We build feed axes for a large machine tool group, which reopens our prices every year. We need an AC servo motor with a holding brake and a terminal box, to drive these axes, some of them vertical.

1. Volume: 6,000 motors a year.
2. Torque: 8 Nm continuous at standstill and 32 Nm peak. Top speed is 6,000 rpm, used for rapid moves. The drive supplies 400 V.
3. Power off: the motor must hold a vertical axis at its full 8 Nm. 24 V is available for release.
4. Machine side: 115 mm square flange, 95 j6 spigot 3 mm high, and four M8 bolts on a 130 mm circle, put in from behind the flange.
5. Shaft end: 19 k6, 40 mm long, plain, with an M6 centre thread. It carries 750 N of belt pull at its middle. Bearings must last 15,000 h at a mean 3,000 rpm.
6. Room: at most 300 mm behind the mounting face and 100 mm above the shaft's axis. Elsewhere it stays within the flange square.
7. Mass: at most 11 kg, because one fitter lifts it.
8. Position: shaft angle to 10 arcminutes. The count of whole turns must survive five years without power.
9. Surroundings: coolant spray and chips, IP65, air up to 40 °C, no fan and no liquid cooling.
10. Cables: one of 12 mm and one of 9 mm, both screened, arriving from the flange end. A fitter must be able to change them on the machine without soldering.
11. Cost: a middle-priced product. Cost weighs heavily, but a returned motor costs us more than a dearer part.
12. Our works makes electric motors. Skilled winders are scarce, and the largest press is 45 t.

---

**What the axis asks of the shaft**

The belt pull acts 40.4 mm in front of the front bearing's middle, and the bearings stand 190.8 mm apart. The front one carries 750 x 231.2 / 190.8 = 909 N, the rear one 159 N.

The weakest shaft section is the 18.6 mm relief at the root of the shaft end. It sees 15 Nm of bending (24 MPa) and 32 Nm of torsion (25 MPa), together about 50 MPa. Even tripled by the relief's notch, that is 150 MPa; C45 steel endures about 250 MPa in rotating bending.

The other cases are 8 Nm held with the power off, heat shed without a fan, and 6,000 rpm trying to throw the magnets off.

**Main choices**

| Choice | Taken | Alternative at the brief's limits | Why it loses |
|---|---|---|---|
| Torque path | Rotor shaft is the output | Smaller motor with 3:1 gearing | It must turn at 18,000 rpm for 6,000 at the shaft |
| Fixed bearing | Rear, beside the brake | Front | Over 185 mm and 60 K, aluminium outgrows steel by 0.13 mm, half the brake's 0.25 mm gap; from the rear, over 12 mm, it is under 0.01 mm |
| Winding | 12 coils, one side in each of 24 slots | 24 coils, two sides a slot | Twice the coils for scarce winders |
| Middle housing | Extrusion, 161 mm long | Die casting | One degree of draft leaves 2.8 mm a side to bore out of a long core |

The order along the shaft is seal, front bearing, stator, brake, rear bearing, resolver and board. Flange 9, housing 161, rear housing 86.5 and cover 7.5 add up to 264 mm.

**Torque from a 90 mm stack**

Eight poles under 24 slots give a coil span of three slots. Each coil has 27 turns of 1.06 mm wire. At 0.77 Nm per ampere of amplitude, 8 Nm takes 10.4 A, or 7.35 A rms. The loss is 3 x 7.35² x 0.83 ohm = 135 W with warm copper. With copper and magnets at full heat I estimate 176 W, still to be tested.

At 6,000 rpm the flux turns at 400 Hz, so the sheets are 0.5 mm electrical steel. Iron loss is then about 120 W by estimate. Continuous torque therefore falls with speed.

The stack is shrunk into the housing with 0.125 mm at least. At 110 °C, 0.022 mm is left, about 1.8 MPa. With friction of 0.1 over 28,300 mm² at 50 mm radius, that holds over 200 Nm.

**Keeping the magnets on**

Three rings of eight magnets are bonded to a steel sleeve. Each ring is turned 5° on from the last, a third of the slot pitch, against cogging. At 6,000 rpm an 11.7 g magnet pulls with 129 N on about 500 mm² of glue, 0.26 MPa. An aramid band backs the glue up, and 0.75 mm of air gap remains.

The sleeve's fit on the shaft is at least 0.022 mm. That gives 58 MPa x 7,900 mm² x 0.1 x 14 mm = 640 Nm against 32.

**Holding a vertical axis**

A bought permanent magnet brake works without power and is released by 24 V. Its pull of 960 N x 0.4 friction x 26.5 mm mean radius gives 10 Nm.

The hub slides on a key to set the gap, then two M6 set screws lock it. The key bears 10 Nm / 11 mm = 909 N on 8 x 2.5 mm, 45 MPa.

The brake's back clamps the rear bearing through a shim picked at assembly, so its outer ring has no end play.

**Bearings and torque path**

| Item | Needed | Given |
|---|---|---|
| Front 6205 | 15,000 h at 909 N | (14,000 / 909)³ = 3,650 million turns, 20,000 h |
| Rear 6203 | 15,000 h at 159 N and the spring's 140 N | 0.56 x 159 + 2 x 140 = 369 N; (9,500 / 369)³ = 17,000 million turns, 95,000 h |
| Flange screws, four M5 | 32 Nm | 4 x 4,000 N x 0.12 x 58 mm = 111 Nm |
| Brake screws, four M4 | 10 Nm | 4 x 2,500 N x 0.12 x 38 mm = 46 Nm |

The front bearing slides in its seat under a wave spring. An O-ring keeps its outer ring from creeping round.

**Bolts, spray and chips**

The housing's corners are hollowed. An M8 bolt's axis lies 8.5 mm from the nearest wall, so a 13 mm head clears it by 2 mm.

O-rings of 1.5 mm cord are squeezed to 1.15 mm at both housing joints and the cover. Foam gaskets in the box go from 1.5 to 1 mm, stopped by cast pads. The shaft seal's sprung lip faces outward, so coolant presses it shut.

**Angle and turns**

A resolver has only iron and windings beside the warm brake, and 10 arcminutes does not call for an optical disc. Three spring fingers hold its stator, so it can be turned to set the motor's angle. A board under the rear cover counts turns. Its cell lasts 0.9 Ah / 15 µA = 60,000 h, 6.8 years.

**Cables**

Phase, brake and thermistor leads pass through a cast window over the brake. Feedback uses a second window behind the bearing wall. The leads end in three sockets. Those of the power and brake sockets have loops behind them, so that these sockets can be lifted out.

The outside cores are crimped and click into plugs. Two plates drive a double-cone rubber insert onto each sheath, which seals and grips it. Each screen has its own screw.

**Materials and processes**

At 6,000 a year, casting dies and a progressive die for 1.08 million sheets are justified. A sheet has about 1,240 mm of edge: x 0.5 mm x 380 MPa is 24 t. Pilots, overlaps and worn edges raise that to about 33 t, within the 45 t press.

| Pieces | Material | Process and what it asks |
|---|---|---|
| Front flange, rear housing, rear cover, box base, lid, gland plate, clamp plate | Aluminium A380 | Die cast; draft, 0.5 mm stock on turned faces |
| Stator housing | Aluminium 6063-T6 | Extruded, sawn, bored; one constant section |
| Laminations | Electrical steel M400-50A | Stamped from phosphate-coated strip |
| Slot liners, wedges | PET | Folded film cut to length |
| Shaft | Steel C45 | Turned, hardened at the seal, ground |
| Rotor sleeve; balance rings | Steel S355; aluminium 6061-T6 | Turned from tube |
| Brake hub | Stainless 303 | Turned, broached |
| Resolver clamps; cell clamp | Stainless 301; 304 | Stamped |
| Gaskets, cell pad | Foam | Die cut |
| Cable inserts | NBR | Moulded |
| Terminal carrier | PA6-GF30 V0 | Injection moulded |
| Feedback board | FR4 | Etched, assembled |
| Rating plate | PET | Die cut |

Bearings, brake, resolver, seals, magnets, cell, connectors and fasteners are bought.

The outer edge of the flange's mounting face runs round a square, and turning alone would leave it sharp. It is milled to a break of 0.3 mm after the turning.

**Assembly and service**

1. Wind the stator and shrink it into the warmed housing. Screw on the flange.
2. Build the rotor. Press the rear housing, with bearing and brake already in it, onto the shaft. Set the brake's gap while the hub is in reach.
3. Guide the rotor in from the rear, held at both ends against the magnets' pull. Draw the leads through while the joint is 50 mm open, close it, then press in the shaft seal.
4. Fit resolver, board and cell, then terminal box and cover.

Four screws free the cover for a new cell. Cables are changed under the lid.

**Check against the brief**

| Need | Verdict |
|---|---|
| 6,000 a year | The tooling suits it; the hours to wind 6,000 x 12 = 72,000 coils are still to be worked out |
| 8 Nm continuous, no fan | To be tested in 40 °C air, bolted to the machine |
| 32 Nm peak | Mechanical path met; winding with fewer turns to be tested at its peak current, above 50 A |
| 6,000 rpm in rapid moves | Missed under load: without load, 6 x 66 V = 396 V already takes up the 400 V. The coils need fewer turns of thicker wire, their number to be worked out from the torque in rapid moves; peak current then rises above 50 A, and the power socket takes only 60 A |
| Hold 8 Nm | Missed under a hanging axis: the brake is rated 10 Nm, and there a brake is tested at 1.3 x 8 = 10.4 Nm. A stronger one must be chosen, rated above that when hot, and its hold tested; it may be longer, heavier and dearer |
| Flange and shaft end | Met: 115 mm square, spigot 95 j6 x 3 mm, four 9 mm holes on 130 mm; shaft 19 k6 x 40 mm, plain, M6 centre |
| 750 N belt pull, 15,000 h | Shaft met, at 150 MPa of 250 MPa, notch included; bearings met by load, 20,000 h; grease to be tested hot |
| Room | Met: 264 of 300 mm behind the face, which leaves 36 mm for a longer brake, and 86 of 100 mm above the axis; at most 56.2 mm from the axis at the sides and below, inside the flange's 57.5 mm |
| Mass | Met with the drawn brake: about 9.2 of 11 kg, estimated; to be added up again with the stronger one |
| 10 arcminutes | To be tested |
| Five years' turn count | 6.8 years by charge; self-discharge to be tested |
| IP65 | To be tested |
| 12 and 9 mm cables | Met, from the flange end and without soldering |
| Few winders, 45 t press | Press met, at about 33 t; 12 coils spare the winders, but whether they suffice isn't shown until their hours are known |
| Cost | Not costed; pieces, dies and labour must be priced before release |

Weak spots: the PET slot film, not the class F wire, limits the winding's temperature, to about 130 °C; if the winding runs hotter, liners and wedges must change to a class F film. The flange's back is turned too, and its outer edge is still sharp; it wants the same break of 0.3 mm.

The model below still has the 27-turn coils and the 10 Nm brake. I will not release it until winding and brake are settled and the motor is costed.

design.py (build123d, millimetres) builds the pieces and their assembly, and ends with product, the parts list, where each made piece names the folder of its shop programs. Its other words: bodies: what moves as one, the first standing still; joins: how the copies of a body hold; joints: a tree, each at 0 in the pose drawn; flexible: thin and springy; cables: drawn only; order: each copy with the way it comes from, and how far; show: about six seconds of the product at work; stands: false if it is held, hung or bolted down; mounted: what a wall, door or bench holds; part_of: the larger machine; in_place: wound, tied or threaded where it sits; yearly: how many are made in a year; spec: the ratings, loads, sizes and flows of such a product; drives: what moves each axis; tools: tool points with their payload; tolerances: datums, sizes and fits that matter, by piece. Part 1 of 3:

FILE: design.py
"""AC servo motor, 115 mm frame, 8 Nm, with holding brake, resolver and terminal box.

Round pieces are built about their own z, with y toward the terminal box. Stations (_Z) run along the
shaft from the mounting face; levels (_Y) are heights above the shaft's axis.
"""
import functools
import math

from build123d import *


# ---------------------------------------------------------------- shop standards
PITCH = {3: 0.5, 4: 0.7, 5: 0.8, 6: 1.0}
CLEARANCE = {3: 3.4, 4: 4.5, 5: 5.5}
DRILL_POINT = 140
STOCK = 0.5                                     # on the machined faces of die castings
DRAFT_LONG, DRAFT_OUT, DRAFT_IN = 0.6, 1.5, 3   # long outer walls; short outer and long inner; short inner
LEAD_IN = 0.5
SPIGOT_PLAY = 0.04
CORD, CORD_GROOVE_W, CORD_GROOVE_DEPTH = 1.5, 2, 1.15
HOUSING_RING, COVER_RING = 98, 96               # bores of the O-rings
GASKET_T, GASKET_GAP = 1.5, 1                   # closed-cell foam, free and squeezed down to its pads
DOWEL_D, DOWEL_L, DOWEL_OUT, DOWEL_PLAY, DOWEL_FIT = 5, 12, 4, 0.1, 0.02

FLANGE, FLANGE_T, FLANGE_R, FLANGE_BREAK = 115, 9, 11, 0.3
AXIS_HEIGHT = FLANGE / 2
PILOT_D, PILOT_H, PILOT_BORE = 95, 3, 89
PILOT_LIMITS = (-0.009, 0.013)                          # ISO 286 j6
MOUNT_CIRCLE, MOUNT_HOLE = 130, 9
NOSE_D, NOSE_Z, RECESS_DEPTH, WEB_T = 50, -1.5, 4.5, 4  # nose and seal lie behind the shaft's shoulder, clear of a hub
SEAL_BORE, SEAL_D, SEAL_W, SEAL_STOP_D = 24, 40, 7, 34
SEAL_END_Z = NOSE_Z - SEAL_W
FRONT_BEARING = (25, 52, 15)                            # 6205
FRONT_HUB_D, FRONT_HUB_END = 60, -29
SPRING_SEAT_Z, SPRING_ROOM = -10.5, 2.4
WAVE_D, WAVE_BORE, WAVE_T, WAVES = 51.6, 44.1, 0.6, 4
FRONT_BEARING_Z = SPRING_SEAT_Z - SPRING_ROOM - FRONT_BEARING[2]
CREEP_GROOVE_DEPTH = 1.3                                # its O-ring lets the outer ring slide but not creep round
RIB_T, FRONT_RIBS, REAR_RIBS = 3, 4, 8
COUNTERBORE_D, COUNTERBORE_DEPTH = 9.5, 4
CORING_DEPTH, CORING_LAND = 6, 1.3                      # pockets under the housing's end

# ---------------------------------------------------------------- stator housing
BODY, BODY_L, FLAT_W, HOLLOW_R, LIP_R = 112, 161, 75, 8, 1.5
BODY_END_Z = -FLANGE_T - BODY_L
PORT_A, PORT_B = 49, 31.5                               # screws beside the flats
BODY_SCREWS = [(i * PORT_A, j * PORT_B) for i in (-1, 1) for j in (-1, 1)]
DOWEL_AT = (23, -50.5)
BODY_THREAD = 14
EXTRUDED_BORE, STATOR_D = 98, 100
REGISTER_D, REGISTER_L, SPIGOT_L, SPIGOT_BORE = 101, 7, 6, 95
GROOVE_FROM = 2                                         # O-ring groove from a spigot's root
LABEL_L, LABEL_W, LABEL_T = 80, 40, 0.2

# ---------------------------------------------------------------- stator: 24 slots, 12 coils of 27 turns
STACK_Z, SHEETS, SHEET_T, STATOR_BORE = -48, 180, 0.5, 61.5
SHRINK_FIT = 0.18                                       # into the housing at 170 C; 0.08 is left at 110 C and holds over 200 Nm
SHEET_LIMITS = (-0.02, 0.08)                            # on the outside; the blanking die wears larger
STACK_L = SHEETS * SHEET_T
STACK_MID_Z = STACK_Z - STACK_L / 2
SLOTS, TOOTH_W, SLOT_OPENING, SLOT_TOP, SLOT_FLOOR, SLOT_R = 24, 4.2, 2.2, 32, 43, 1.2
SLOT_ANGLE = 360 / SLOTS
WELD_NOTCH_D, WELDS = 3, 4
LINER_T, LINER_OUT, WEDGE_LAP = 0.3, 2.5, 3             # the wedge is a cap that laps the liner on the inside
LINER_L, COIL_TOP = STACK_L + 2 * LINER_OUT, SLOT_TOP + LINER_T
COILS, COIL_SPAN, HEAD_GAP, PHASE_GAP = 12, 3 * SLOT_ANGLE, 3, 0.5      # phase papers lie in the gaps between the heads
# the heads lie in two tiers: inner radius, outer radius, height; each has 49 mm2 for the 28 mm2 of its enamelled wires
YOKE_HEAD, SLOT_HEAD = (SLOT_FLOOR - LINER_T + PHASE_GAP, 47, 13), (SLOT_TOP + WEDGE_LAP + 0.2, 43.5, 6)
YOKE_REACH = STACK_L / 2 + HEAD_GAP + YOKE_HEAD[2]
SLOT_REACH = YOKE_REACH + PHASE_GAP + SLOT_HEAD[2]
HEAD_END_Z = STACK_MID_Z - SLOT_REACH
TAPE_T, TAPE_W = 0.3, SLOT_REACH - STACK_L / 2
THERMISTOR, THERMISTOR_ANGLE = (4, 14, 3), 122          # over its sleeves

# ---------------------------------------------------------------- rotor: 8 poles in 3 skewed rings
SLEEVE_BORE, SLEEVE_D, SLEEVE_FIT = 28, 53, 0.05
POLES, MAGNET_RINGS, MAGNET_T, MAGNET_ANGLE, GLUE_LINE = 8, 3, 3, 36, 0.03
MAGNET_L, SKEW = STACK_L / MAGNET_RINGS, SLOT_ANGLE / MAGNET_RINGS
BAND_D = 60
RING_D, RING_T, RING_FIT = 58, 5, 0.08                  # aluminium: 0.05 of the fit is left when hot
RING_BORE = SLEEVE_BORE + SLEEVE_FIT - RING_FIT

# ---------------------------------------------------------------- rear housing; its depths count from the collar's face
COLLAR, COLLAR_T, COLLAR_EDGE_R = 111.5, 6.5, 0.8
REAR_D, REAR_L = 106, 86.5
COVER_Z = BODY_END_Z - REAR_L
LUG_X, LUG_Y, LUG_R, RIB_LEAN, RIB_FOOT = 30, 44.5, 4.9, 60, 10
COVER_SCREWS = [(i * LUG_X, j * LUG_Y) for i in (-1, 1) for j in (-1, 1)]
SEAT_W, SEAT_L, SEAT_Y, SEAT_R, LEDGE_Y, LEDGE_W = 61, 83, 58.5, 4, 51.5, 63
POCKET_W, POCKET_R, POCKET_FLOOR_D = 53, 12, 102                            # under the box
POCKET_FROM, POCKET_TO = 6, 78.5
RIB_CORE_D, RIB_CORE_DEPTH, RIB_CORE_DRAFT = 6, 29, 1.5                     # cored from the collar
RIB_CORES = [(x + math.copysign(0.3, x), y + math.copysign(0.5, y)) for x, y in COVER_SCREWS]
SEAT_CORE_D, SEAT_CORE_DEPTH, SEAT_CORES = 4.5, 7, [(-25.5, 52), (25.5, 52)]   # under the seat's front corners
# depth, place across, length, width; a feeler gauge reaches the brake's gap through the power window
POWER_WINDOW, SIGNAL_WINDOW = (18.5, 7.5, 21, 21), (69, 0, 14, 28)
BRAKE_AT, BEARING_NIP = 35, 0.03        # the brake's back clamps the rear bearing's outer ring through a shim, and its flange seats on the wall
SHIM = (28, 40, 0.15)                   # DIN 988; picked from 0.1 to 0.3 in steps of 0.05, to stand 0 to 0.05 proud of the wall
WALL_AT, WALL_T = BRAKE_AT + BEARING_NIP, 4                                 # bearing wall
REAR_BEARING, REAR_SHOULDER_D, REAR_HUB_D, REAR_HUB_END = (17, 40, 12), 35, 49, 53  # 6203
REAR_SHOULDER_AT, REAR_SHOULDER_T = BRAKE_AT + SHIM[2] + REAR_BEARING[2], 3
REAR_BEARING_Z = BODY_END_Z - REAR_SHOULDER_AT
COVER_REGISTER_D, COVER_SPIGOT_L, COVER_SPIGOT_BORE = 99, 5.5, 92
CLAMP_CIRCLE, CLAMP_POST_D, CLAMP_ANGLES = 61, 9, (90, 210, 330)
BOARD_AT, BOARD_POST_D, SPOT_FACE_D = 72, 7, 16
CELL_SCREWS = [(-15, -31), (15, -31)]
BOARD_SCREWS = [(-38, 6), (38, 6), *CELL_SCREWS]
EARTH_AT, EARTH_Y, EARTH_BOSS_D = (25, -10), 55, 10                         # from the box's middle

# ---------------------------------------------------------------- rear cover
COVER_D, COVER_RIM, COVER_DEPTH, COVER_WALL = 104.6, 3.5, 7.5, 2.5
BEVEL_D, COVER_FACE_D, COVER_LUG_T, COVER_LUG_R = 103, 97, 4, 4.5
NOTCHES, NOTCH_W, NOTCH_TO_D = 24, 2, 96
PRY_W, PRY_DEPTH = 8, 1.5               # a notch for a screwdriver above and below, at the joint

# ---------------------------------------------------------------- brake
BRAKE_D, BRAKE_BORE, BRAKE_L, BRAKE_FLANGE_D, BRAKE_FLANGE_T, BRAKE_CIRCLE = 70, 32, 24.75, 84, 5, 76
BRAKE_PILOT_DEPTH, BRAKE_GAP, ARMATURE_T, LEAF_T, LEAF_CIRCLE = 2.5, 0.25, 4.5, 0.5, 46
BRAKE_COIL, BRAKE_LEADS_AT = (44, 64, 14), 12.5     # inside, outside, depth
BRAKE_SCREWS = [(BRAKE_CIRCLE / 2 * math.cos(a), BRAKE_CIRCLE / 2 * math.sin(a)) for a in map(math.radians, (45, 135, 225, 315))]
BRAKE_Z = BODY_END_Z - BRAKE_AT
HUB_Z = BRAKE_Z + BRAKE_L + BRAKE_GAP + ARMATURE_T + LEAF_T
HUB_BORE, HUB_D, HUB_L, HUB_FLANGE_D, HUB_FLANGE_T, HUB_PLAY, HUB_SCREWS = 22, 34, 20, 55, 4, 0.03, 3
# the hub slides on its key to set the gap; two set screws, in reach in front of the rear housing, lock it against the magnet's 960 N
HUB_ROOM, SET_SCREW, SET_SCREW_AT, SET_SCREW_ANGLES = 1, 6, 15, (120, 240)
KEY_W, KEY_L, KEY_SEAT_DEPTH, KEYWAY_DEPTH = 6, 14, 3.5, 2.8    # DIN 6885 A
KEY_Z = HUB_Z + HUB_L / 2 - 1

# ---------------------------------------------------------------- resolver (size 21), board and cell
RESOLVER_D, RESOLVER_BODY_D, RESOLVER_BORE, RESOLVER_L, RESOLVER_FLANGE_T = 52.4, 48, 33, 17, 4
RESOLVER_ROTOR_D, RESOLVER_SHAFT_D = 32, 12
RESOLVER_Z = BODY_END_Z - REAR_HUB_END
CLAMP_T, CLAMP_W, CLAMP_ARM, CLAMP_TOE_W, CLAMP_BEND = 0.8, 7, 13, 4, 0.2     # each finger presses with about 50 N
CLAMP_AT = REAR_HUB_END + RESOLVER_FLANGE_T - CLAMP_BEND
BOARD_D, BOARD_TOP, BOARD_HOLE, BOARD_T, BOARD_SCREW_HOLE = 88, 32, 25, 1.6, 3.2
BOARD_Z = BODY_END_Z - BOARD_AT
HEADER_PITCH, HEADER_DEPTH, HEADER_H, HEADER_Y = 2, 9.4, 6.4, BOARD_TOP - 1
HEADERS = {10: (11, HEADER_Y), 6: (-14, HEADER_Y), 2: (30, -8)}     # poles: middle of the mouth on the board
CELL_D, CELL_L = 14.5, 25
CELL_AT = (0, -28.5)
CELL_PAD, CELL_LIFT = (10, 20, 3), 2    # foam under the cell, and what the strap squeezes it to
STRAP_T, STRAP_W, STRAP_L, STRAP_R, STRAP_CROWN_R = 0.6, 9, 39, 1, 3
STRAP_SIDE, STRAP_TOP = CELL_D / 2 + 0.1, CELL_LIFT + CELL_D
TAB_W, TAB_L, TAB_PLAY = 6, 7, 0.5      # the strap's stops at both ends of the cell
TAB_PLACES = [CELL_AT[1] - CELL_SCREWS[0][1] + way * (CELL_L / 2 + TAB_PLAY) for way in (-1, 1)]

# ---------------------------------------------------------------- shaft (end: IEC 60072 19 k6 x 40; centre: DIN 332 D M6)
SHAFT_END_D, SHAFT_END_L, CENTRE_THREAD = 19, 40, 16
SHAFT_COLLAR_D, TAIL_THREAD, TAIL_PITCH, TAIL_Z = 32, 10, 1, -255
SHAFT_CLIP = (16.2, 1.1, 1, 21)         # DIN 471 17: groove diameter and width, thickness, outside
RELIEF_W, RELIEF_DEPTH, K_FIT = 2, 0.2, 0.01
SHAFT_END_LIMITS, FRONT_SEAT_LIMITS, REAR_SEAT_LIMITS = (0.002, 0.015), (0.002, 0.011), (0.001, 0.012)  # ISO 286 k6, k5, k6
NUT_Z = RESOLVER_Z - RESOLVER_L
# each step from the tip: diameter, the station where it ends, ground or not
SHAFT_STEPS = [
    (SHAFT_END_D + K_FIT, 0, True),
    (SEAL_BORE, SPRING_SEAT_Z - 1, True),
    (FRONT_BEARING[0] + K_FIT, FRONT_BEARING_Z, True),
    (SHAFT_COLLAR_D, STACK_Z + RING_T, False),
    (SLEEVE_BORE + SLEEVE_FIT, STACK_Z - STACK_L - RING_T - 1, True),
    (26, HUB_Z + HUB_L + HUB_ROOM, False),
    (HUB_BORE - HUB_PLAY, HUB_Z - 4, True),
    (21, REAR_BEARING_Z + REAR_BEARING[2], False),
    (REAR_BEARING[0] + K_FIT, RESOLVER_Z, True),
    (RESOLVER_SHAFT_D - 0.03, NUT_Z + 1, True),
    (TAIL_THREAD, TAIL_Z, False),
]

# ---------------------------------------------------------------- terminal box; built with x along the shaft and z up
BOX_Z = -212.5                          # station of its middle
BASE_L, BASE_W, BASE_T, BASE_R = 83, 63, 4.5, 5
BASE_Y = SEAT_Y + GASKET_GAP
BASE_WINDOW, PAD_D = (68, 35), 6.4
BASE_SCREWS = [(x, y) for x in (-18, 18) for y in (-23, 23)]
CARRIER_SCREWS = [(-8, -23), (-8, 23)]
SCREEN_SCREWS = [(8, -22.5), (8, 22.5)]                             # each takes the ring lug of a cable's screen
SCREEN_BOSS_D, SCREEN_BOSS_H, GASKET_BAND = 8, 2.5, 4
LID_Y = BASE_Y + BASE_T + GASKET_GAP
LID_SCREW_X, LID_SCREW_Y = 37.5, 26
LID_SCREWS = [(i * LID_SCREW_X, j * LID_SCREW_Y) for i in (-1, 1) for j in (-1, 1)]
LID_W, LID_H, LID_WALL, LID_FLANGE_W, LID_FLANGE_T, LID_EDGE_R = 60, 21, 2.6, 62, 3.5, 3
LID_REAR, LID_CORNER, NICHE_R, LID_DRAFT = -38.5, 11.5, 5.2, 2
ENTRY_FROM, ENTRY_X, ENTRY_DROP, EAR_H = 43, 49.5, 2.3, 9           # the cable entry; heights from the lid's underside
EAR_W, PLATE_T, BOX_EDGE_R = 62, 3.5, 0.5
GLAND_THREAD = 5.5
TUNNEL_W, TUNNEL_H, TUNNEL_MID, GLAND_BOSS_H = 38, 14.5, 10, 5.5
ENTRY_PAD_D = 6
POWER_CABLE, SIGNAL_CABLE, WAY_Y = 12, 9, 12                        # the two screened cables from the drive
CABLE_WAYS = {POWER_CABLE: (WAY_Y, TUNNEL_MID), SIGNAL_CABLE: (-WAY_Y, TUNNEL_MID)}
ENTRY_SCREWS, MIDDLE_SCREW = [(-25, 6), (25, 6)], (0, 12)
# a cone in each plate drives the insert in by INSERT_NIP, which closes its bore on the sheath by about 0.5 a side
INSERT_WALL, INSERT_LIP, CONE_L, INSERT_NIP, MEMBRANE_T = 3, 0.5, 3, 0.75, 1.2
CARRIER_X, CARRIER_L, CARRIER_W, CARRIER_T, COLLAR_WALL, COLLAR_H = -9, 22, 38, 2, 1.5, 4
# the sockets lie side by side, their mouths in the box's middle and toward the cable ways
SOCKET_L, SOCKET_WALL, PLUG_IN, PLUG_OUT, FOOT_L, FOOT_W, BARB = 20, 1, 9, 12, 10, 3.6, 0.45
# place across the box, width, height, poles in each of two rows, their pitch
POWER_SOCKET, BRAKE_SOCKET, SIGNAL_SOCKET = (WAY_Y, 14, 13, 2, 5.7), (0, 8, 8, 2, 3), (-WAY_Y, 14, 8, 5, 2)
CARRIER_Y = BASE_Y + BASE_T
SOCKET_Y = CARRIER_Y + CARRIER_T
LUG_T, LUG_REACH, EARTH_WASHER_T = 0.8, 12, 0.5                                 # earth lug


# ================================================================ helpers
def tan(degrees):
    return math.tan(math.radians(degrees))


def polar(radius, degrees):
    return radius * math.cos(math.radians(degrees)), radius * math.sin(math.radians(degrees))


def chamfered(corners):
    """Corners (diameter, z) of a turned outline; a third number is that corner's chamfer."""
    points = []
    for k, (d, z, *size) in enumerate(corners):
        if not size:
            points.append((d, z))
            continue
        for other in (corners[k - 1], corners[(k + 1) % len(corners)]):
            way = Vector((other[0] - d) / 2, other[1] - z).normalized() * size[0]
            points.append((d + 2 * way.X, z + way.Y))
    return [p for p, before in zip(points, [None, *points]) if not before or math.dist(p, before) > 1e-6]


def polygon(corners, plane=Plane.XY):
    """A sketch through corners (x, y); a third number is that corner's radius."""
    with BuildSketch() as sketch:
        points = [corner[:2] for corner in corners]
        clockwise = sum(a[0] * b[1] - b[0] * a[1] for a, b in zip(points, points[1:] + points[:1])) < 0
        Polygon(*(points[::-1] if clockwise else points), align=None)
        for x, y, *radius in corners:
            if radius:
                fillet(sketch.vertices().sort_by_distance((x, y, 0))[0], radius[0])
    return plane * sketch.sketch


def other_side(corners):
    """The same corners mirrored in x, running back."""
    return [(-x, y, *radius) for x, y, *radius in corners[::-1]]


def turned(corners):
    """Half section of a turned shape."""
    return polygon([(d / 2, z) for d, z in chamfered(corners)], Plane.XZ)


def moulded(corners):
    """Half section of a cast or moulded shape; a third number is that corner's radius."""
    return polygon([(d / 2, z, *radius) for d, z, *radius in corners], Plane.XZ)


def ring(bore, outside, z0, z1):
    return turned([(bore, z0), (outside, z0), (outside, z1), (bore, z1)])


def bored(profile):
    """What a boring tool clears: all between its profile and the axis."""
    return turned([(0, profile[0][1]), *profile, (0, profile[-1][1])])


def faced(profile, beyond):
    """What a turning tool clears: all between its profile and the height beyond."""
    return turned([(profile[0][0], beyond), *profile, (profile[-1][0], beyond)])


def drilled_depth(size, depth):
    return depth + 3 * PITCH[size]


@functools.cache
def blind_hole(d, depth):
    """A drilled hole from z = 0 down, with the drill's point."""
    with BuildPart() as hole:
        revolve(bored([(d, 0), (d, -depth), (0.01, -depth - d / 2 / tan(DRILL_POINT / 2))]), Axis.Z)
    return hole.part


@functools.cache
def tapped_hole(size, depth):
    """A blind tapped hole from z = 0 down, with its countersink and tap drill."""
    with BuildPart() as hole:
        revolve(bored([(size + 0.4, 0), (size, -0.2), (size, -depth)]), Axis.Z)
        add(blind_hole(size - PITCH[size], drilled_depth(size, depth)))
    return hole.part


def cored_hole(d, depth, draft=DRAFT_IN):
    """A cored hole from z = 0 down."""
    with BuildPart() as hole:
        revolve(bored([(d, 0), (d - 2 * depth * tan(draft), -depth)]), Axis.Z)
    return hole.part


def pole_places(size):
    """Where a socket's poles stand across the box."""
    y, _, _, poles, pitch = size
    return [y + (k - (poles - 1) / 2) * pitch for k in range(poles)]


def below(z):
    """A work plane at z that looks along -z."""
    return Plane((0, 0, z), x_dir=(1, 0, 0), z_dir=(0, 0, -1))


def from_below(points, z):
    """Places for holes that enter at z and run toward +z."""
    return [Pos(x, y, z) * Rot(180, 0, 0) for x, y in points]


def from_above(points, z):
    return [Pos(x, y, z) for x, y in points]


def body_outline(across):
    """The square with hollowed corners that leave room for the mounting bolts."""
    a, b = across / 2, (FLAT_W - BODY + across) / 2
    quarter = [(a, b, LIP_R), (b, b, HOLLOW_R), (b, a, LIP_R)]
    turns = [(1, 0), (0, 1), (-1, 0), (0, -1)]
    return polygon([(x * c - y * s, x * s + y * c, r) for c, s in turns for x, y, r in quarter])


def clip_groove(clip, z):
    """Groove for a retaining ring behind the face at z: diameter, from, to. The ring bears on its rear flank."""
    return clip[0], z - clip[2], z - clip[2] + clip[1]


def spigot_groove(diameter, root, way):
    """O-ring groove on a spigot that stands from root along way (1 or -1): floor diameter, from, to."""
    ends = root + way * GROOVE_FROM, root + way * (GROOVE_FROM + CORD_GROOVE_W)
    return diameter - 2 * CORD_GROOVE_DEPTH, min(ends), max(ends)


# ================================================================ front flange: origin on the mounting face
SPIGOT_D = REGISTER_D - SPIGOT_PLAY
MOUNT_HOLES = [polar(MOUNT_CIRCLE / 2, 45 + 90 * k) for k in range(4)]
FLANGE_PARTING, FLANGE_CAST_BACK = STOCK, -FLANGE_T - STOCK
FLANGE_FRONT = [(PILOT_BORE - 2, PILOT_H), (PILOT_D, PILOT_H, LEAD_IN), (PILOT_D, 0), (160, 0)]
FLANGE_SEAL_SEAT = [(NOSE_D + 2, NOSE_Z), (SEAL_D, NOSE_Z, 1), (SEAL_D, SEAL_END_Z), (SEAL_STOP_D, SEAL_END_Z), (SEAL_STOP_D, SPRING_SEAT_Z - 1)]
FLANGE_BACK = [(SPIGOT_BORE - 2, -FLANGE_T - SPIGOT_L), (SPIGOT_D, -FLANGE_T - SPIGOT_L, LEAD_IN), (SPIGOT_D, -FLANGE_T), (160, -FLANGE_T)]
FLANGE_BEARING_SEAT = [(FRONT_HUB_D + 2, FRONT_HUB_END), (FRONT_BEARING[1] + K_FIT, FRONT_HUB_END, 0.8), (FRONT_BEARING[1] + K_FIT, SPRING_SEAT_Z), (SEAL_STOP_D - 2, SPRING_SEAT_Z)]
FLANGE_GROOVE = spigot_groove(REGISTER_D, -FLANGE_T, -1)
CREEP_RING_Z = FRONT_BEARING_Z + FRONT_BEARING[2] / 2
CREEP_GROOVE = (FRONT_BEARING[1] + 2 * CREEP_GROOVE_DEPTH, CREEP_RING_Z - CORD_GROOVE_W / 2, CREEP_RING_Z + CORD_GROOVE_W / 2)


@functools.cache
def front_flange_casting():
    top, back, web = PILOT_H + STOCK, -FLANGE_T - SPIGOT_L - STOCK, -RECESS_DEPTH - WEB_T
    hub_end, nose = FRONT_HUB_END - STOCK, NOSE_Z + STOCK
    with BuildPart() as flange:
        with BuildSketch(Plane.XY.offset(FLANGE_PARTING)):
            RectangleRounded(FLANGE, FLANGE, FLANGE_R)
            Circle(REGISTER_D / 2 - 1, mode=Mode.SUBTRACT)
        extrude(amount=FLANGE_CAST_BACK - FLANGE_PARTING, taper=DRAFT_OUT)
        # web with both spigots, seal nose and bearing hub
        revolve(moulded([
            (SEAL_D - 0.7, nose), (NOSE_D, nose), (NOSE_D + 0.5, -RECESS_DEPTH, 1.5), (PILOT_BORE - 0.9, -RECESS_DEPTH, 1.5),
            (PILOT_BORE, top), (PILOT_D + 0.8, top), (PILOT_D + 1.2, STOCK), (REGISTER_D + 0.6, STOCK),
            (REGISTER_D + 0.6, FLANGE_CAST_BACK), (REGISTER_D + 0.3, back), (SPIGOT_BORE, back), (SPIGOT_BORE - 0.6, web + 1.5, 1),
            (FRONT_HUB_D + 1.5, web, 1.5), (FRONT_HUB_D, hub_end, 2), (FRONT_BEARING[1] - 0.5, hub_end),
            (FRONT_BEARING[1] - 1.9, SPRING_SEAT_Z - STOCK), (SEAL_STOP_D - 1.4, SPRING_SEAT_Z - STOCK),
            (SEAL_STOP_D - 0.8, SEAL_END_Z + STOCK), (SEAL_D - 1.7, SEAL_END_Z + STOCK)]), Axis.Z)
        with BuildSketch(Plane.XY.offset(-RECESS_DEPTH - 1)):
            with PolarLocations((NOSE_D + PILOT_BORE) / 4, FRONT_RIBS, 45):
                Rectangle((PILOT_BORE - NOSE_D) / 2 + 4, RIB_T + 2)
        extrude(amount=RECESS_DEPTH + NOSE_Z + 1 - STOCK, taper=DRAFT_IN)
        with BuildSketch(below(web + 2)):
            with PolarLocations((FRONT_HUB_D + SPIGOT_BORE) / 4, REAR_RIBS, 22.5):
                Rectangle((SPIGOT_BORE - FRONT_HUB_D) / 2 + 2, RIB_T + 0.8)
        extrude(amount=SPIGOT_L + 1.5, taper=DRAFT_IN)
        with BuildSketch(Plane.XY.offset(FLANGE_CAST_BACK)) as coring:
            add(body_outline(BODY - 2 * CORING_LAND))
            Circle(REGISTER_D / 2 + 0.6, mode=Mode.SUBTRACT)
            for (x, y), wide in [(DOWEL_AT, DOWEL_D + 3), *[(point, COUNTERBORE_D + 2.5) for point in BODY_SCREWS]]:
                with Locations((x, y)):
                    Rectangle(20, wide, rotation=math.degrees(math.atan2(y, x)), mode=Mode.SUBTRACT)
        extrude(coring.sketch.faces(), CORING_DEPTH, (0, 0, 1), taper=DRAFT_IN, mode=Mode.SUBTRACT)
        with Locations(from_below([DOWEL_AT], FLANGE_CAST_BACK)):
            add(cored_hole(DOWEL_D - 0.6, DOWEL_OUT + 1), mode=Mode.SUBTRACT)
        # cored mounting holes and counterbores
        with Locations(from_above(MOUNT_HOLES, STOCK)):
            add(cored_hole(MOUNT_HOLE - 0.4, FLANGE_T + 2 * STOCK, 1.5), mode=Mode.SUBTRACT)
        with Locations(from_above(BODY_SCREWS, STOCK)):
            add(cored_hole(COUNTERBORE_D - 0.2, COUNTERBORE_DEPTH + 0.2, 4), mode=Mode.SUBTRACT)
            add(cored_hole(CLEARANCE[5] - 0.3, FLANGE_T + 2 * STOCK), mode=Mode.SUBTRACT)
    return flange.part


def make_front_flange():
    with BuildPart() as flange:
        add(front_flange_casting())
        for cut in (faced(FLANGE_FRONT, 10), bored([(NOSE_D + 2, 10), *FLANGE_SEAL_SEAT]), faced(FLANGE_BACK, -40),
                    bored([(FRONT_HUB_D + 2, -40), *FLANGE_BEARING_SEAT]), ring(FLANGE_GROOVE[0], REGISTER_D + 1, *FLANGE_GROOVE[1:]), ring(0, *CREEP_GROOVE)):
            revolve(cut, Axis.Z, mode=Mode.SUBTRACT)
        # the mounting face's outer edge, milled after the turning
        chamfer(flange.faces().sort_by_distance((FLANGE / 2 - 2, 0, 0))[0].outer_wire().edges(), FLANGE_BREAK)
        with Locations(MOUNT_HOLES):
            Hole(MOUNT_HOLE / 2)
        with Locations(BODY_SCREWS):
            CounterBoreHole(CLEARANCE[5] / 2, COUNTERBORE_D / 2, COUNTERBORE_DEPTH)
        with Locations(from_below([DOWEL_AT], -FLANGE_T)):
            add(blind_hole(DOWEL_D + DOWEL_PLAY, DOWEL_OUT + 1), mode=Mode.SUBTRACT)
    return flange.part


# ================================================================ stator housing: origin on its front face
STACK_STOP = STACK_Z + FLANGE_T
BODY_FRONT_BORE = [(REGISTER_D + 4, 0), (REGISTER_D, 0, 0.8), (REGISTER_D, -REGISTER_L), (EXTRUDED_BORE - 1, -REGISTER_L)]
BODY_REAR_BORE = [(REGISTER_D + 4, -BODY_L), (REGISTER_D, -BODY_L, 0.8), (REGISTER_D, REGISTER_L - BODY_L),
                  (STATOR_D, REGISTER_L + 1.5 - BODY_L), (STATOR_D, STACK_STOP), (EXTRUDED_BORE - 1, STACK_STOP)]
DOWEL_DEPTH = DOWEL_L - DOWEL_OUT


def body_section():
    with BuildSketch() as section:
        add(body_outline(BODY))
        Circle(EXTRUDED_BORE / 2, mode=Mode.SUBTRACT)
    return section.sketch


def make_stator_housing():
    with BuildPart() as housing:
        extrude(body_section(), -BODY_L)
        for profile in (BODY_FRONT_BORE, BODY_REAR_BORE):
            revolve(bored(profile), Axis.Z, mode=Mode.SUBTRACT)
        with Locations(from_above(BODY_SCREWS, 0) + from_below(BODY_SCREWS, -BODY_L)):
            add(tapped_hole(5, BODY_THREAD), mode=Mode.SUBTRACT)
        with Locations(from_above([DOWEL_AT], 0) + from_below([DOWEL_AT], -BODY_L)):
            add(blind_hole(DOWEL_D - DOWEL_FIT, DOWEL_DEPTH), mode=Mode.SUBTRACT)
            add(blind_hole(DOWEL_D - 0.2, DOWEL_DEPTH + 1), mode=Mode.SUBTRACT)
    return housing.part


def make_rating_plate():
    with BuildPart() as plate:
        with BuildSketch():
            RectangleRounded(LABEL_L, LABEL_W, 3)
        extrude(amount=LABEL_T)
    return plate.part


# ================================================================ stator
def slot_half(radius, inset=0):
    """Half the width of a slot between parallel teeth, at that distance from the axis."""
    return radius * tan(SLOT_ANGLE / 2) - (TOOTH_W / 2 + inset) / math.cos(math.radians(SLOT_ANGLE / 2))


def slot_shape(top, inset=0):
    """Corners of the slot on the +x axis from top to its floor, set in by inset."""
    floor = SLOT_FLOOR - inset
    return [(top, -slot_half(top, inset)), (floor, -slot_half(floor, inset), SLOT_R - inset),
            (floor, slot_half(floor, inset), SLOT_R - inset), (top, slot_half(top, inset))]


def slot_punch():
    near, *floor, far = slot_shape(SLOT_TOP)
    mouth, half = STATOR_BORE / 2 - 1, SLOT_OPENING / 2
    return [(mouth, -half), (SLOT_TOP, -half), near, *floor, far, (SLOT_TOP, half), (mouth, half)]


def make_lamination():
    with BuildPart() as sheet:
        with BuildSketch():
            Circle((STATOR_D + SHRINK_FIT) / 2)
            Circle(STATOR_BORE / 2, mode=Mode.SUBTRACT)
            with PolarLocations(0, SLOTS, SLOT_ANGLE / 2):
                add(polygon(slot_punch()), mode=Mode.SUBTRACT)
            with PolarLocations(STATOR_D / 2, WELDS, 45):
                Circle(WELD_NOTCH_D / 2, mode=Mode.SUBTRACT)
        extrude(amount=SHEET_T)
    return sheet.part


def make_slot_liner():
    with BuildPart() as liner:
        with BuildSketch():
            add(polygon(slot_shape(SLOT_TOP)))
            add(polygon(slot_shape(SLOT_TOP - 1, LINER_T)), mode=Mode.SUBTRACT)
        extrude(amount=LINER_L / 2, both=True)
    return liner.part


def cap_shape(layers):
    """Corners of the wedge's outer face (1 layer inside the slot's flanks) or inner face (2), from the tip of one leg to the other's."""
    inset, top, tip = layers * LINER_T, SLOT_TOP + (layers - 1) * LINER_T, SLOT_TOP + WEDGE_LAP
    radius = (3 - layers) * LINER_T
    return [(tip, slot_half(tip, inset)), (top, slot_half(top, inset), radius), (top, -slot_half(top, inset), radius), (tip, -slot_half(tip, inset))]


def make_slot_wedge():
    with BuildPart() as wedge:
        extrude(polygon(cap_shape(1) + cap_shape(2)[::-1]), LINER_L / 2, both=True)
    return wedge.part


def make_coil():
    """Two sides, three slots apart. One head is bent out over the yoke; the other lies over the slots, beyond its neighbours' bent heads."""
    lap = SLOT_TOP + WEDGE_LAP
    with BuildPart() as coil:
        with BuildSketch(Plane.XY.offset(-YOKE_REACH)):
            with PolarLocations(0, 2, -COIL_SPAN / 2, 2 * COIL_SPAN):
                add(polygon(cap_shape(2) + slot_shape(lap, LINER_T)))
        extrude(amount=YOKE_REACH + SLOT_REACH)
        for (inside, outside, high), z in ((YOKE_HEAD, -YOKE_REACH), (SLOT_HEAD, SLOT_REACH - SLOT_HEAD[2])):
            with BuildSketch(Plane.XY.offset(z)):
                Circle(outside)
                Circle(inside, mode=Mode.SUBTRACT)
                add(polygon([(0, 0), polar(2 * outside, -COIL_SPAN / 2), polar(2 * outside, COIL_SPAN / 2)]), mode=Mode.INTERSECT)
                with PolarLocations(0, 2, -COIL_SPAN / 2, 2 * COIL_SPAN):
                    add(polygon([(r, side * slot_half(r, LINER_T)) for r, side in ((lap, -1), (outside + 1, -1), (outside + 1, 1), (lap, 1))]))
                Circle(outside, mode=Mode.INTERSECT)
            extrude(amount=high)
        bore, yoke, slots = 2 * COIL_TOP - 0.2, 2 * YOKE_HEAD[1] + 0.2, 2 * SLOT_HEAD[1] + 0.2
        revolve(moulded([(bore, -YOKE_REACH, 6), (yoke, -YOKE_REACH, 1.5), (yoke, 0), (slots, 0), (slots, SLOT_REACH, 1.5), (bore, SLOT_REACH, 6)]),
                Axis.Z, mode=Mode.INTERSECT)
    return coil.part


def make_head_tape():
    """Insulates the coil heads from the housing, from the stack's face to well beyond the bent heads."""
    with BuildPart() as tape:
        revolve(ring(2 * YOKE_HEAD[1], 2 * (YOKE_HEAD[1] + TAPE_T), 0, TAPE_W), Axis.Z)
    return tape.part


def make_thermistor():
    with BuildPart() as sensor:
        with BuildSketch():
            SlotOverall(THERMISTOR[1], THERMISTOR[0], rotation=90)
        extrude(amount=-THERMISTOR[2])
    return sensor.part


# ================================================================ rotor
def shaft_outline(stock=0):
    """The shaft's turned outline from the tip, with grinding stock a side on its seats."""
    sizes = [0, *[d + 2 * stock * ground for d, _, ground in SHAFT_STEPS], 0]
    stations = [SHAFT_END_L, *[end for _, end, _ in SHAFT_STEPS]]
    corners = []
    for k, d in enumerate(sizes[1:-1]):
        for z, beside in ((stations[k], sizes[k]), (stations[k + 1], sizes[k + 2])):
            step = (d - beside) / 2
            # a low step is all lead-in; the ends and the seal's track get a long one
            lead = step if step < 0.8 else 1 if beside == 0 or z == 0 else 0.4
            corners.append((d, z, lead) if step > 0 else (d, z))
    return [(0, SHAFT_END_L), *corners, (0, TAIL_Z)]


def shaft_grooves():
    """Floor diameter, from and to of the reliefs at ground shoulders, the clip's groove and the thread's run-out."""
    grooves, start = [], SHAFT_END_L
    for d, end, ground in SHAFT_STEPS:
        if ground:
            grooves.append((round(d) - 2 * RELIEF_DEPTH, *((end, end + RELIEF_W) if end > STACK_Z else (start - RELIEF_W, start))))
        start = end
    return grooves + [clip_groove(SHAFT_CLIP, REAR_BEARING_Z), (TAIL_THREAD - 1.6, NUT_Z + 1 - RELIEF_W, NUT_Z + 1)]


CENTRE_CONE_D, TAIL_CONE_D = 9, 4


def make_shaft():
    with BuildPart() as shaft:
        revolve(turned(shaft_outline()), Axis.Z)
        for floor, start, end in shaft_grooves():
            revolve(ring(floor, SHAFT_COLLAR_D + 1, start, end), Axis.Z, mode=Mode.SUBTRACT)
        with Locations((0, 0, SHAFT_END_L)):
            add(tapped_hole(6, CENTRE_THREAD), mode=Mode.SUBTRACT)
        for cone, z, way in ((CENTRE_CONE_D, SHAFT_END_L, -1), (TAIL_CONE_D, TAIL_Z, 1)):
            revolve(turned([(0, z), (cone, z), (0, z + way * cone / 2 / tan(30))]), Axis.Z, mode=Mode.SUBTRACT)
        with BuildSketch(Plane((0, HUB_BORE / 2 - KEY_SEAT_DEPTH, KEY_Z), x_dir=(0, 0, 1), z_dir=(0, 1, 0))):
            SlotOverall(KEY_L, KEY_W)
        extrude(amount=KEY_W, mode=Mode.SUBTRACT)
    return shaft.part


def bush_outline(bore, outside, length):
    return [(bore, 0, LEAD_IN), (outside, 0, 0.3), (outside, length, 0.3), (bore, length, LEAD_IN)]


def make_rotor_sleeve():
    with BuildPart() as sleeve:
        revolve(turned(bush_outline(SLEEVE_BORE, SLEEVE_D, STACK_L)), Axis.Z)
    return sleeve.part


def make_balance_ring():
    with BuildPart() as disc:
        revolve(turned(bush_outline(RING_BORE, RING_D, RING_T)), Axis.Z)
    return disc.part


def make_magnet():
    with BuildPart() as magnet:
        revolve(ring(SLEEVE_D + 2 * GLUE_LINE, SLEEVE_D + 2 * MAGNET_T, 0.1, MAGNET_L - 0.1), Axis.Z, MAGNET_ANGLE)
    return magnet.part


def make_rotor_band():
    with BuildPart() as band:
        revolve(ring(SLEEVE_D + 2 * MAGNET_T + 2 * GLUE_LINE, BAND_D, 0, STACK_L), Axis.Z)
    return band.part


# ================================================================ brake: origins on the faces that look to the rear
HUB_OUTLINE = [(HUB_BORE, 0, LEAD_IN), (HUB_FLANGE_D, 0, 0.3), (HUB_FLANGE_D, HUB_FLANGE_T, 0.3), (HUB_D, HUB_FLANGE_T, 1), (HUB_D, HUB_L, LEAD_IN), (HUB_BORE, HUB_L, LEAD_IN)]
HUB_HOLES = [polar(LEAF_CIRCLE / 2, 30 + 360 / HUB_SCREWS * k) for k in range(HUB_SCREWS)]
SET_SCREW_PLACES = [Rot(0, 0, angle) * Pos((HUB_BORE - HUB_PLAY) / 2 + SET_SCREW, 0, SET_SCREW_AT) * Rot(0, 90, 0) for angle in SET_SCREW_ANGLES]


def make_brake_hub():
    with BuildPart() as hub:
        revolve(turned(HUB_OUTLINE), Axis.Z)
        with BuildSketch():
            Rectangle(HUB_BORE / 2 + KEYWAY_DEPTH, KEY_W, align=(Align.MIN, Align.CENTER))
        extrude(amount=HUB_L, mode=Mode.SUBTRACT)
        with Locations(HUB_HOLES):
            Hole(CLEARANCE[3] / 2)
        with Locations(SET_SCREW_PLACES):
            Hole(SET_SCREW / 2, SET_SCREW + 2)
    return hub.part


def make_key():
    with BuildPart() as key:
        with BuildSketch():
            SlotOverall(KEY_L, KEY_W)
        extrude(amount=KEY_W)
    return key.part


def make_brake_body():
    """Inner and outer pole, with the ring magnet between them in the flange."""
    with BuildPart() as body:
        revolve(turned([(BRAKE_BORE, 0), (BRAKE_FLANGE_D - SPIGOT_PLAY, 0, LEAD_IN), (BRAKE_FLANGE_D - SPIGOT_PLAY, BRAKE_FLANGE_T),
                        (BRAKE_D, BRAKE_FLANGE_T), (BRAKE_D, BRAKE_L), (BRAKE_BORE, BRAKE_L)]), Axis.Z)
        revolve(ring(*BRAKE_COIL[:2], BRAKE_L - BRAKE_COIL[2], BRAKE_L), Axis.Z, mode=Mode.SUBTRACT)
        with Locations(BRAKE_SCREWS):
            Hole(2)
        with BuildSketch(Plane.ZX.offset(BRAKE_COIL[0] / 2 + 3)):
            with Locations([(BRAKE_LEADS_AT, y) for y in pole_places(BRAKE_SOCKET)]):
                Circle(1)
        extrude(amount=BRAKE_D, mode=Mode.SUBTRACT)
    return body.part


def make_brake_coil():
    with BuildPart() as coil:
        revolve(ring(*BRAKE_COIL[:2], BRAKE_L - BRAKE_COIL[2], BRAKE_L - 1), Axis.Z)
    return coil.part


def make_brake_armature():
    with BuildPart() as armature:
        revolve(ring(BRAKE_BORE, BRAKE_D, 0, ARMATURE_T), Axis.Z)
        with Locations(HUB_HOLES):
            Hole(4)
    return armature.part


def make_brake_spring():
    """The flat spring, riveted to the armature between the three tapped bushes that take the hub's screws."""
    with BuildPart() as spring:
        revolve(ring(LEAF_CIRCLE - 9, LEAF_CIRCLE + 9, 0, LEAF_T), Axis.Z)
        with BuildSketch():
            with Locations(HUB_HOLES):
                Circle(3.5)
        extrude(amount=0.7 - ARMATURE_T)
        with Locations(HUB_HOLES):
            Hole(1.5)
    return spring.part


# ================================================================ rear housing: origin on the collar's face
REAR_PARTING = STOCK
REAR_FRONT = [(SPIGOT_BORE - 2, SPIGOT_L), (SPIGOT_D, SPIGOT_L, LEAD_IN), (SPIGOT_D, 0), (142, 0)]
REAR_GROOVE = spigot_groove(REGISTER_D, 0, 1)
BRAKE_SEAT = [(BRAKE_FLANGE_D + 3, BRAKE_PILOT_DEPTH - WALL_AT), (BRAKE_FLANGE_D, BRAKE_PILOT_DEPTH - WALL_AT, 0.3),
              (BRAKE_FLANGE_D, -WALL_AT), (REAR_SHOULDER_D, -WALL_AT)]
REAR_BEARING_SEAT = [(REAR_BEARING[1] + 3, -WALL_AT), (REAR_BEARING[1] + K_FIT, -WALL_AT, 0.8), (REAR_BEARING[1] + K_FIT, -REAR_SHOULDER_AT),
                     (REAR_SHOULDER_D, -REAR_SHOULDER_AT), (REAR_SHOULDER_D, -REAR_SHOULDER_AT - REAR_SHOULDER_T - 1)]
REAR_END = [(COVER_REGISTER_D - 3, -REAR_L), (122, -REAR_L)]
COVER_SEAT = [(COVER_REGISTER_D + 3, -REAR_L), (COVER_REGISTER_D, -REAR_L, 0.8), (COVER_REGISTER_D, COVER_SPIGOT_L + 1 - REAR_L),
              (COVER_REGISTER_D - 3, COVER_SPIGOT_L + 1 - REAR_L)]
RESOLVER_SEAT = [(RESOLVER_D + 2, -CLAMP_AT), (RESOLVER_D + SPIGOT_PLAY, -CLAMP_AT, 0.3), (RESOLVER_D + SPIGOT_PLAY, -REAR_HUB_END),
                 (REAR_BEARING[1] - 1, -REAR_HUB_END)]
CLAMP_SCREWS = [polar(CLAMP_CIRCLE / 2, angle) for angle in CLAMP_ANGLES]
COVER_THREAD, POST_THREAD, SEAT_THREAD, EARTH_WALL = 10, 8.5, 8.5, 9.5

def on_seat(level, along=0):
    """A work plane on top of the rear housing, laid like the terminal box's own x and y."""
    return Plane((0, level, BOX_Z - BODY_END_Z + along), x_dir=(0, 0, 1), z_dir=(0, 1, 0))


def rib_plan(radius):
    """The four screw ribs: round on top, with an upright outer flank and an inner one that leans into the round wall."""
    x, y = polar(radius, 90 + RIB_LEAN)
    foot_x, foot_y = polar(RIB_FOOT, 180 + RIB_LEAN)
    with BuildSketch() as plan:
        with Locations((LUG_X, LUG_Y)):
            Circle(radius)
            add(polygon([(radius, 0), (x, y), (x + foot_x, y + foot_y), (radius, -RIB_FOOT)]))
        mirror(about=Plane.YZ)
        mirror(about=Plane.XZ)
    return plan.sketch


@functools.cache
def seat_pocket():
    """What the die's top slide hollows out: the room under the box, round its bosses, and two cable windows."""
    top = SEAT_Y + STOCK
    with BuildPart() as pocket:
        with BuildSketch(on_seat(top, BODY_END_Z - BOX_Z - (POCKET_FROM + POCKET_TO) / 2)):
            RectangleRounded(POCKET_TO - POCKET_FROM, POCKET_W, POCKET_R)
        extrude(amount=-17, taper=DRAFT_IN)
        revolve(ring(0, POCKET_FLOOR_D, 0, -REAR_L), Axis.Z, mode=Mode.SUBTRACT)
        with BuildSketch(on_seat(top)):
            for x, y in BASE_SCREWS:
                with Locations((x, y + math.copysign(2, y))):
                    SlotCenterToCenter(4, 8, rotation=90)
        extrude(amount=-18, taper=-DRAFT_IN, mode=Mode.SUBTRACT)
        with BuildSketch(on_seat(EARTH_Y + STOCK)):
            with Locations(EARTH_AT):
                Circle(EARTH_BOSS_D / 2)
        extrude(amount=-8, taper=-5, mode=Mode.SUBTRACT)
        for depth, across, length, width in (POWER_WINDOW, SIGNAL_WINDOW):
            with BuildSketch(on_seat(EARTH_Y, BODY_END_Z - BOX_Z - depth)):
                with Locations((0, across)):
                    RectangleRounded(length, width, 4)
            extrude(amount=-13, taper=DRAFT_IN + 1)
    return pocket.part


@functools.cache
def rear_housing_casting():
    end, wall_front, wall_back = -REAR_L - STOCK, STOCK - WALL_AT, -WALL_AT - WALL_T
    hub_end, pilot = -REAR_HUB_END - STOCK, BRAKE_PILOT_DEPTH - WALL_AT
    shoulder, shoulder_back = STOCK - REAR_SHOULDER_AT, -REAR_SHOULDER_AT - REAR_SHOULDER_T
    seat_end = SEAT_W / 2 - SEAT_L * tan(DRAFT_LONG)
    with BuildPart() as casting:
        # collar, round wall, screw ribs and the seat of the terminal box
        extrude(Plane.XY.offset(REAR_PARTING) * body_outline(COLLAR), -COLLAR_T - STOCK, taper=DRAFT_OUT)
        fillet(casting.edges().group_by(Axis.Z)[0], COLLAR_EDGE_R)
        revolve(moulded([(0, SPIGOT_L + STOCK), (REGISTER_D + 0.7, SPIGOT_L + STOCK), (REGISTER_D + 1.3, STOCK), (REAR_D, STOCK), (REAR_D, -COLLAR_T),
                         (REAR_D - 2 * (REAR_L - COLLAR_T) * tan(DRAFT_LONG), end), (0, end)]), Axis.Z)
        extrude(Plane.XY.offset(-1) * rib_plan(LUG_R), end + 1, taper=DRAFT_LONG)
        extrude(polygon([(STOCK, -SEAT_W / 2), (STOCK, SEAT_W / 2), (-SEAT_L, seat_end, SEAT_R), (-SEAT_L, -seat_end, SEAT_R)],
                        on_seat(LUG_Y - 4, BODY_END_Z - BOX_Z)), SEAT_Y + STOCK - LUG_Y + 4)
        with BuildSketch(Plane.XY.offset(-1)):
            with Locations((0, LEDGE_Y - 4)):
                RectangleRounded(LEDGE_W, 9, 1.5)
        extrude(amount=SEAT_R - SEAT_L, taper=DRAFT_LONG)
        # brake room in front of the bearing wall, feedback room behind it
        revolve(moulded([
            (0, SPIGOT_L + STOCK), (SPIGOT_BORE, SPIGOT_L + STOCK), (SPIGOT_BORE - 1.9, wall_back + 2.5, 1),
            (BRAKE_FLANGE_D + 5, wall_back + 2.5, 1), (BRAKE_FLANGE_D + 4.4, pilot), (BRAKE_FLANGE_D - 0.8, pilot),
            (BRAKE_FLANGE_D - 1.2, wall_front), (REAR_BEARING[1] - 0.5, wall_front), (REAR_BEARING[1] - 1.8, shoulder),
            (REAR_SHOULDER_D - 0.8, shoulder), (REAR_SHOULDER_D - 1.5, shoulder_back), (REAR_BEARING[1] + 1, shoulder_back, 1),
            (REAR_BEARING[1] + 1.7, hub_end), (REAR_HUB_D, hub_end), (REAR_HUB_D + 1.3, wall_back, 1.5),
            (COVER_REGISTER_D - 2.7, wall_back, 1.5), (COVER_REGISTER_D - 0.8, end), (0, end)]), Axis.Z, mode=Mode.SUBTRACT)
        # posts for the resolver's clamps and for the board
        with BuildSketch(Plane.XY.offset(-CLAMP_AT - STOCK)):
            with PolarLocations(CLAMP_CIRCLE / 2 - 1.5, len(CLAMP_ANGLES), CLAMP_ANGLES[0]):
                SlotCenterToCenter(3, CLAMP_POST_D - 1)
        extrude(amount=CLAMP_AT + wall_back + 1, taper=-2)
        with BuildSketch(Plane.XY.offset(-BOARD_AT - STOCK)):
            with Locations(BOARD_SCREWS):
                Circle(BOARD_POST_D / 2)
        extrude(amount=BOARD_AT + wall_back + 1, taper=-DRAFT_OUT)
        add(seat_pocket(), mode=Mode.SUBTRACT)
        with Locations(from_above(RIB_CORES, REAR_PARTING)):
            add(cored_hole(RIB_CORE_D, RIB_CORE_DEPTH, RIB_CORE_DRAFT), mode=Mode.SUBTRACT)
        with Locations(from_above(SEAT_CORES, REAR_PARTING)):
            add(cored_hole(SEAT_CORE_D, SEAT_CORE_DEPTH), mode=Mode.SUBTRACT)
    return casting.part


def make_rear_housing():
    with BuildPart() as housing:
        add(rear_housing_casting())
        for cut in (faced(REAR_FRONT, 10), ring(REAR_GROOVE[0], REGISTER_D + 1, *REAR_GROOVE[1:]), bored(BRAKE_SEAT), faced(REAR_END, -100),
                    bored(REAR_BEARING_SEAT), bored(COVER_SEAT), bored([(CLAMP_CIRCLE + CLAMP_POST_D + 4, -CLAMP_AT), *RESOLVER_SEAT])):
            revolve(cut, Axis.Z, mode=Mode.SUBTRACT)
        # spot faces on the posts, and the seat's face
        for points, depth in ((CLAMP_SCREWS, CLAMP_AT), (BOARD_SCREWS, BOARD_AT)):
            with BuildSketch(Plane.XY.offset(-depth)):
                with Locations(points):
                    Circle(SPOT_FACE_D / 2)
            extrude(amount=-1, mode=Mode.SUBTRACT)
            with Locations(from_below(points, -depth)):
                add(tapped_hole(3, POST_THREAD), mode=Mode.SUBTRACT)
        split(bisect_by=on_seat(SEAT_Y), keep=Keep.BOTTOM)
        with Locations(on_seat(SEAT_Y)):
            with Locations(BASE_SCREWS):
                add(tapped_hole(4, SEAT_THREAD), mode=Mode.SUBTRACT)
        with Locations(on_seat(EARTH_Y)):
            with Locations(EARTH_AT):
                Cylinder(6, 1, align=(Align.CENTER, Align.CENTER, Align.MIN), mode=Mode.SUBTRACT)
                Hole(2, EARTH_WALL + 1)
        with Locations(from_below(COVER_SCREWS, -REAR_L)):
            add(tapped_hole(4, COVER_THREAD), mode=Mode.SUBTRACT)
        with Locations(BODY_SCREWS):
            Hole(CLEARANCE[5] / 2, COLLAR_T + 1)
        with Locations(from_above(BRAKE_SCREWS, -WALL_AT)):
            Hole(CLEARANCE[4] / 2, WALL_T + 1)
        with Locations(DOWEL_AT):
            add(blind_hole(DOWEL_D + DOWEL_PLAY, DOWEL_OUT + 0.5), mode=Mode.SUBTRACT)
    return housing.part


# ================================================================ rear cover: origin on its joint face
COVER_SPIGOT_D = COVER_REGISTER_D - 2 * SPIGOT_PLAY
COVER_FACE = [(COVER_SPIGOT_BORE - 2, COVER_SPIGOT_L), (COVER_SPIGOT_D, COVER_SPIGOT_L, LEAD_IN), (COVER_SPIGOT_D, 0), (122, 0)]
COVER_GROOVE = spigot_groove(COVER_REGISTER_D, 0, 1)


def pry_notches():
    with BuildPart() as notches:
        with BuildSketch(Plane.XY.offset(STOCK)):
            with PolarLocations(COVER_REGISTER_D / 2 + 0.7 + PRY_W / 2, 2, 90):
                RectangleRounded(PRY_W, PRY_W, 1)
        extrude(amount=-STOCK - PRY_DEPTH, taper=2 * DRAFT_IN)
    return notches.part


@functools.cache
def rear_cover_casting():
    top, floor = COVER_SPIGOT_L + STOCK, COVER_WALL - COVER_DEPTH
    with BuildPart() as cover:
        revolve(moulded([(0, -COVER_DEPTH), (COVER_FACE_D, -COVER_DEPTH, 1), (BEVEL_D, -COVER_RIM - 0.3), (COVER_D - 0.3, -COVER_RIM), (COVER_D, STOCK),
                         (COVER_REGISTER_D + 1.3, STOCK), (COVER_REGISTER_D + 0.7, top), (0, top)]), Axis.Z)
        # notches round the bevel
        with BuildSketch(Plane.XY.offset(-COVER_RIM - 0.5)):
            with PolarLocations(NOTCH_TO_D / 2 + 4, NOTCHES):
                Rectangle(7, NOTCH_W)
        extrude(amount=-COVER_DEPTH, taper=-DRAFT_IN * 2, mode=Mode.SUBTRACT)
        extrude(Plane.XY.offset(STOCK) * rib_plan(COVER_LUG_R), -COVER_LUG_T - STOCK, taper=DRAFT_IN)
        with BuildSketch(Plane.XY.offset(-COVER_LUG_T)):
            with Locations(COVER_SCREWS):
                Circle(4)
        extrude(amount=-COVER_DEPTH, taper=-DRAFT_IN * 2, mode=Mode.SUBTRACT)
        revolve(moulded([(0, floor), (COVER_SPIGOT_BORE - 1.2, floor, 2), (COVER_SPIGOT_BORE, top), (0, top)]), Axis.Z, mode=Mode.SUBTRACT)
        add(pry_notches(), mode=Mode.SUBTRACT)
    return cover.part


def make_rear_cover():
    with BuildPart() as cover:
        add(rear_cover_casting())
        for cut in (faced(COVER_FACE, 10), ring(COVER_GROOVE[0], COVER_REGISTER_D + 1, *COVER_GROOVE[1:])):
            revolve(cut, Axis.Z, mode=Mode.SUBTRACT)
        with Locations(COVER_SCREWS):
            Hole(CLEARANCE[4] / 2)
    return cover.part


# ================================================================ terminal box
def lid_plan(inset=0):
    """The lid's walls from above, with cut-off rear corners."""
    half, rear, front = LID_W / 2 - inset, LID_REAR + inset, ENTRY_FROM - 5 if inset else ENTRY_X + 5
    cut = LID_CORNER - inset * 0.6
    side = [(front, half), (rear + cut, half, 5 - inset), (rear, half - cut, 5 - inset)]
    return polygon(side + [(x, -y, *r) for x, y, *r in side[::-1]])


def niche_plan(radius):
    with BuildSketch() as plan:
        with Locations((LID_SCREW_X, LID_SCREW_Y + 5.5), (LID_SCREW_X, -LID_SCREW_Y - 5.5)):
            SlotCenterToCenter(10, 2 * radius, rotation=90)
    return plan.sketch


EAR = [(EAR_W / 2 - 0.2, -ENTRY_DROP, 1), (EAR_W / 2, 0), (EAR_W / 2 - EAR_H * tan(DRAFT_IN), EAR_H - 0.6), (LID_W / 2 - EAR_H * tan(LID_DRAFT), EAR_H)]


def entry_outline():
    """The cable entry seen from the shaft end: wider below, where its ears take the screws."""
    side = EAR + [(LID_W / 2 - LID_H * tan(LID_DRAFT), LID_H, LID_EDGE_R)]
    return polygon(side + other_side(side))


@functools.cache
def box_base_casting():
    with BuildPart() as base:
        with BuildSketch():
            RectangleRounded(BASE_L, BASE_W, BASE_R)
        extrude(amount=BASE_T, taper=DRAFT_IN)
        chamfer(base.edges().group_by(Axis.Z)[-1], 0.3)
        # pads that limit the squeeze of both gaskets
        with BuildSketch(Plane.XY.offset(BASE_T)):
            with Locations(LID_SCREWS):
                Circle(PAD_D / 2)
        extrude(amount=GASKET_GAP, taper=10)
        with BuildSketch():
            with Locations(BASE_SCREWS):
                Circle(PAD_D / 2)
        extrude(amount=-GASKET_GAP, taper=10)
        with BuildSketch(Plane.XY.offset(BASE_T)):
            with Locations(SCREEN_SCREWS):
                Circle(SCREEN_BOSS_D / 2)
        extrude(amount=SCREEN_BOSS_H, taper=DRAFT_IN)
        with BuildSketch():
            RectangleRounded(*BASE_WINDOW, 2)
        extrude(amount=BASE_T, taper=-5, mode=Mode.SUBTRACT)
    return base.part


def make_box_base():
    with BuildPart() as base:
        add(box_base_casting())
        with Locations(BASE_SCREWS):
            Hole(CLEARANCE[4] / 2)
        with Locations(LID_SCREWS + CARRIER_SCREWS):
            Hole(1.5)
        with Locations(SCREEN_SCREWS):
            Hole(2)
    return base.part


@functools.cache
def lid_room():
    with BuildPart() as room:
        extrude(lid_plan(LID_WALL), LID_H - LID_WALL, taper=LID_DRAFT + 0.5)
        fillet(room.edges().group_by(Axis.Z)[-1], 1)
        extrude(niche_plan(NICHE_R + LID_WALL - 0.4), LID_H, taper=-LID_DRAFT - 0.5, mode=Mode.SUBTRACT)
    return room.part
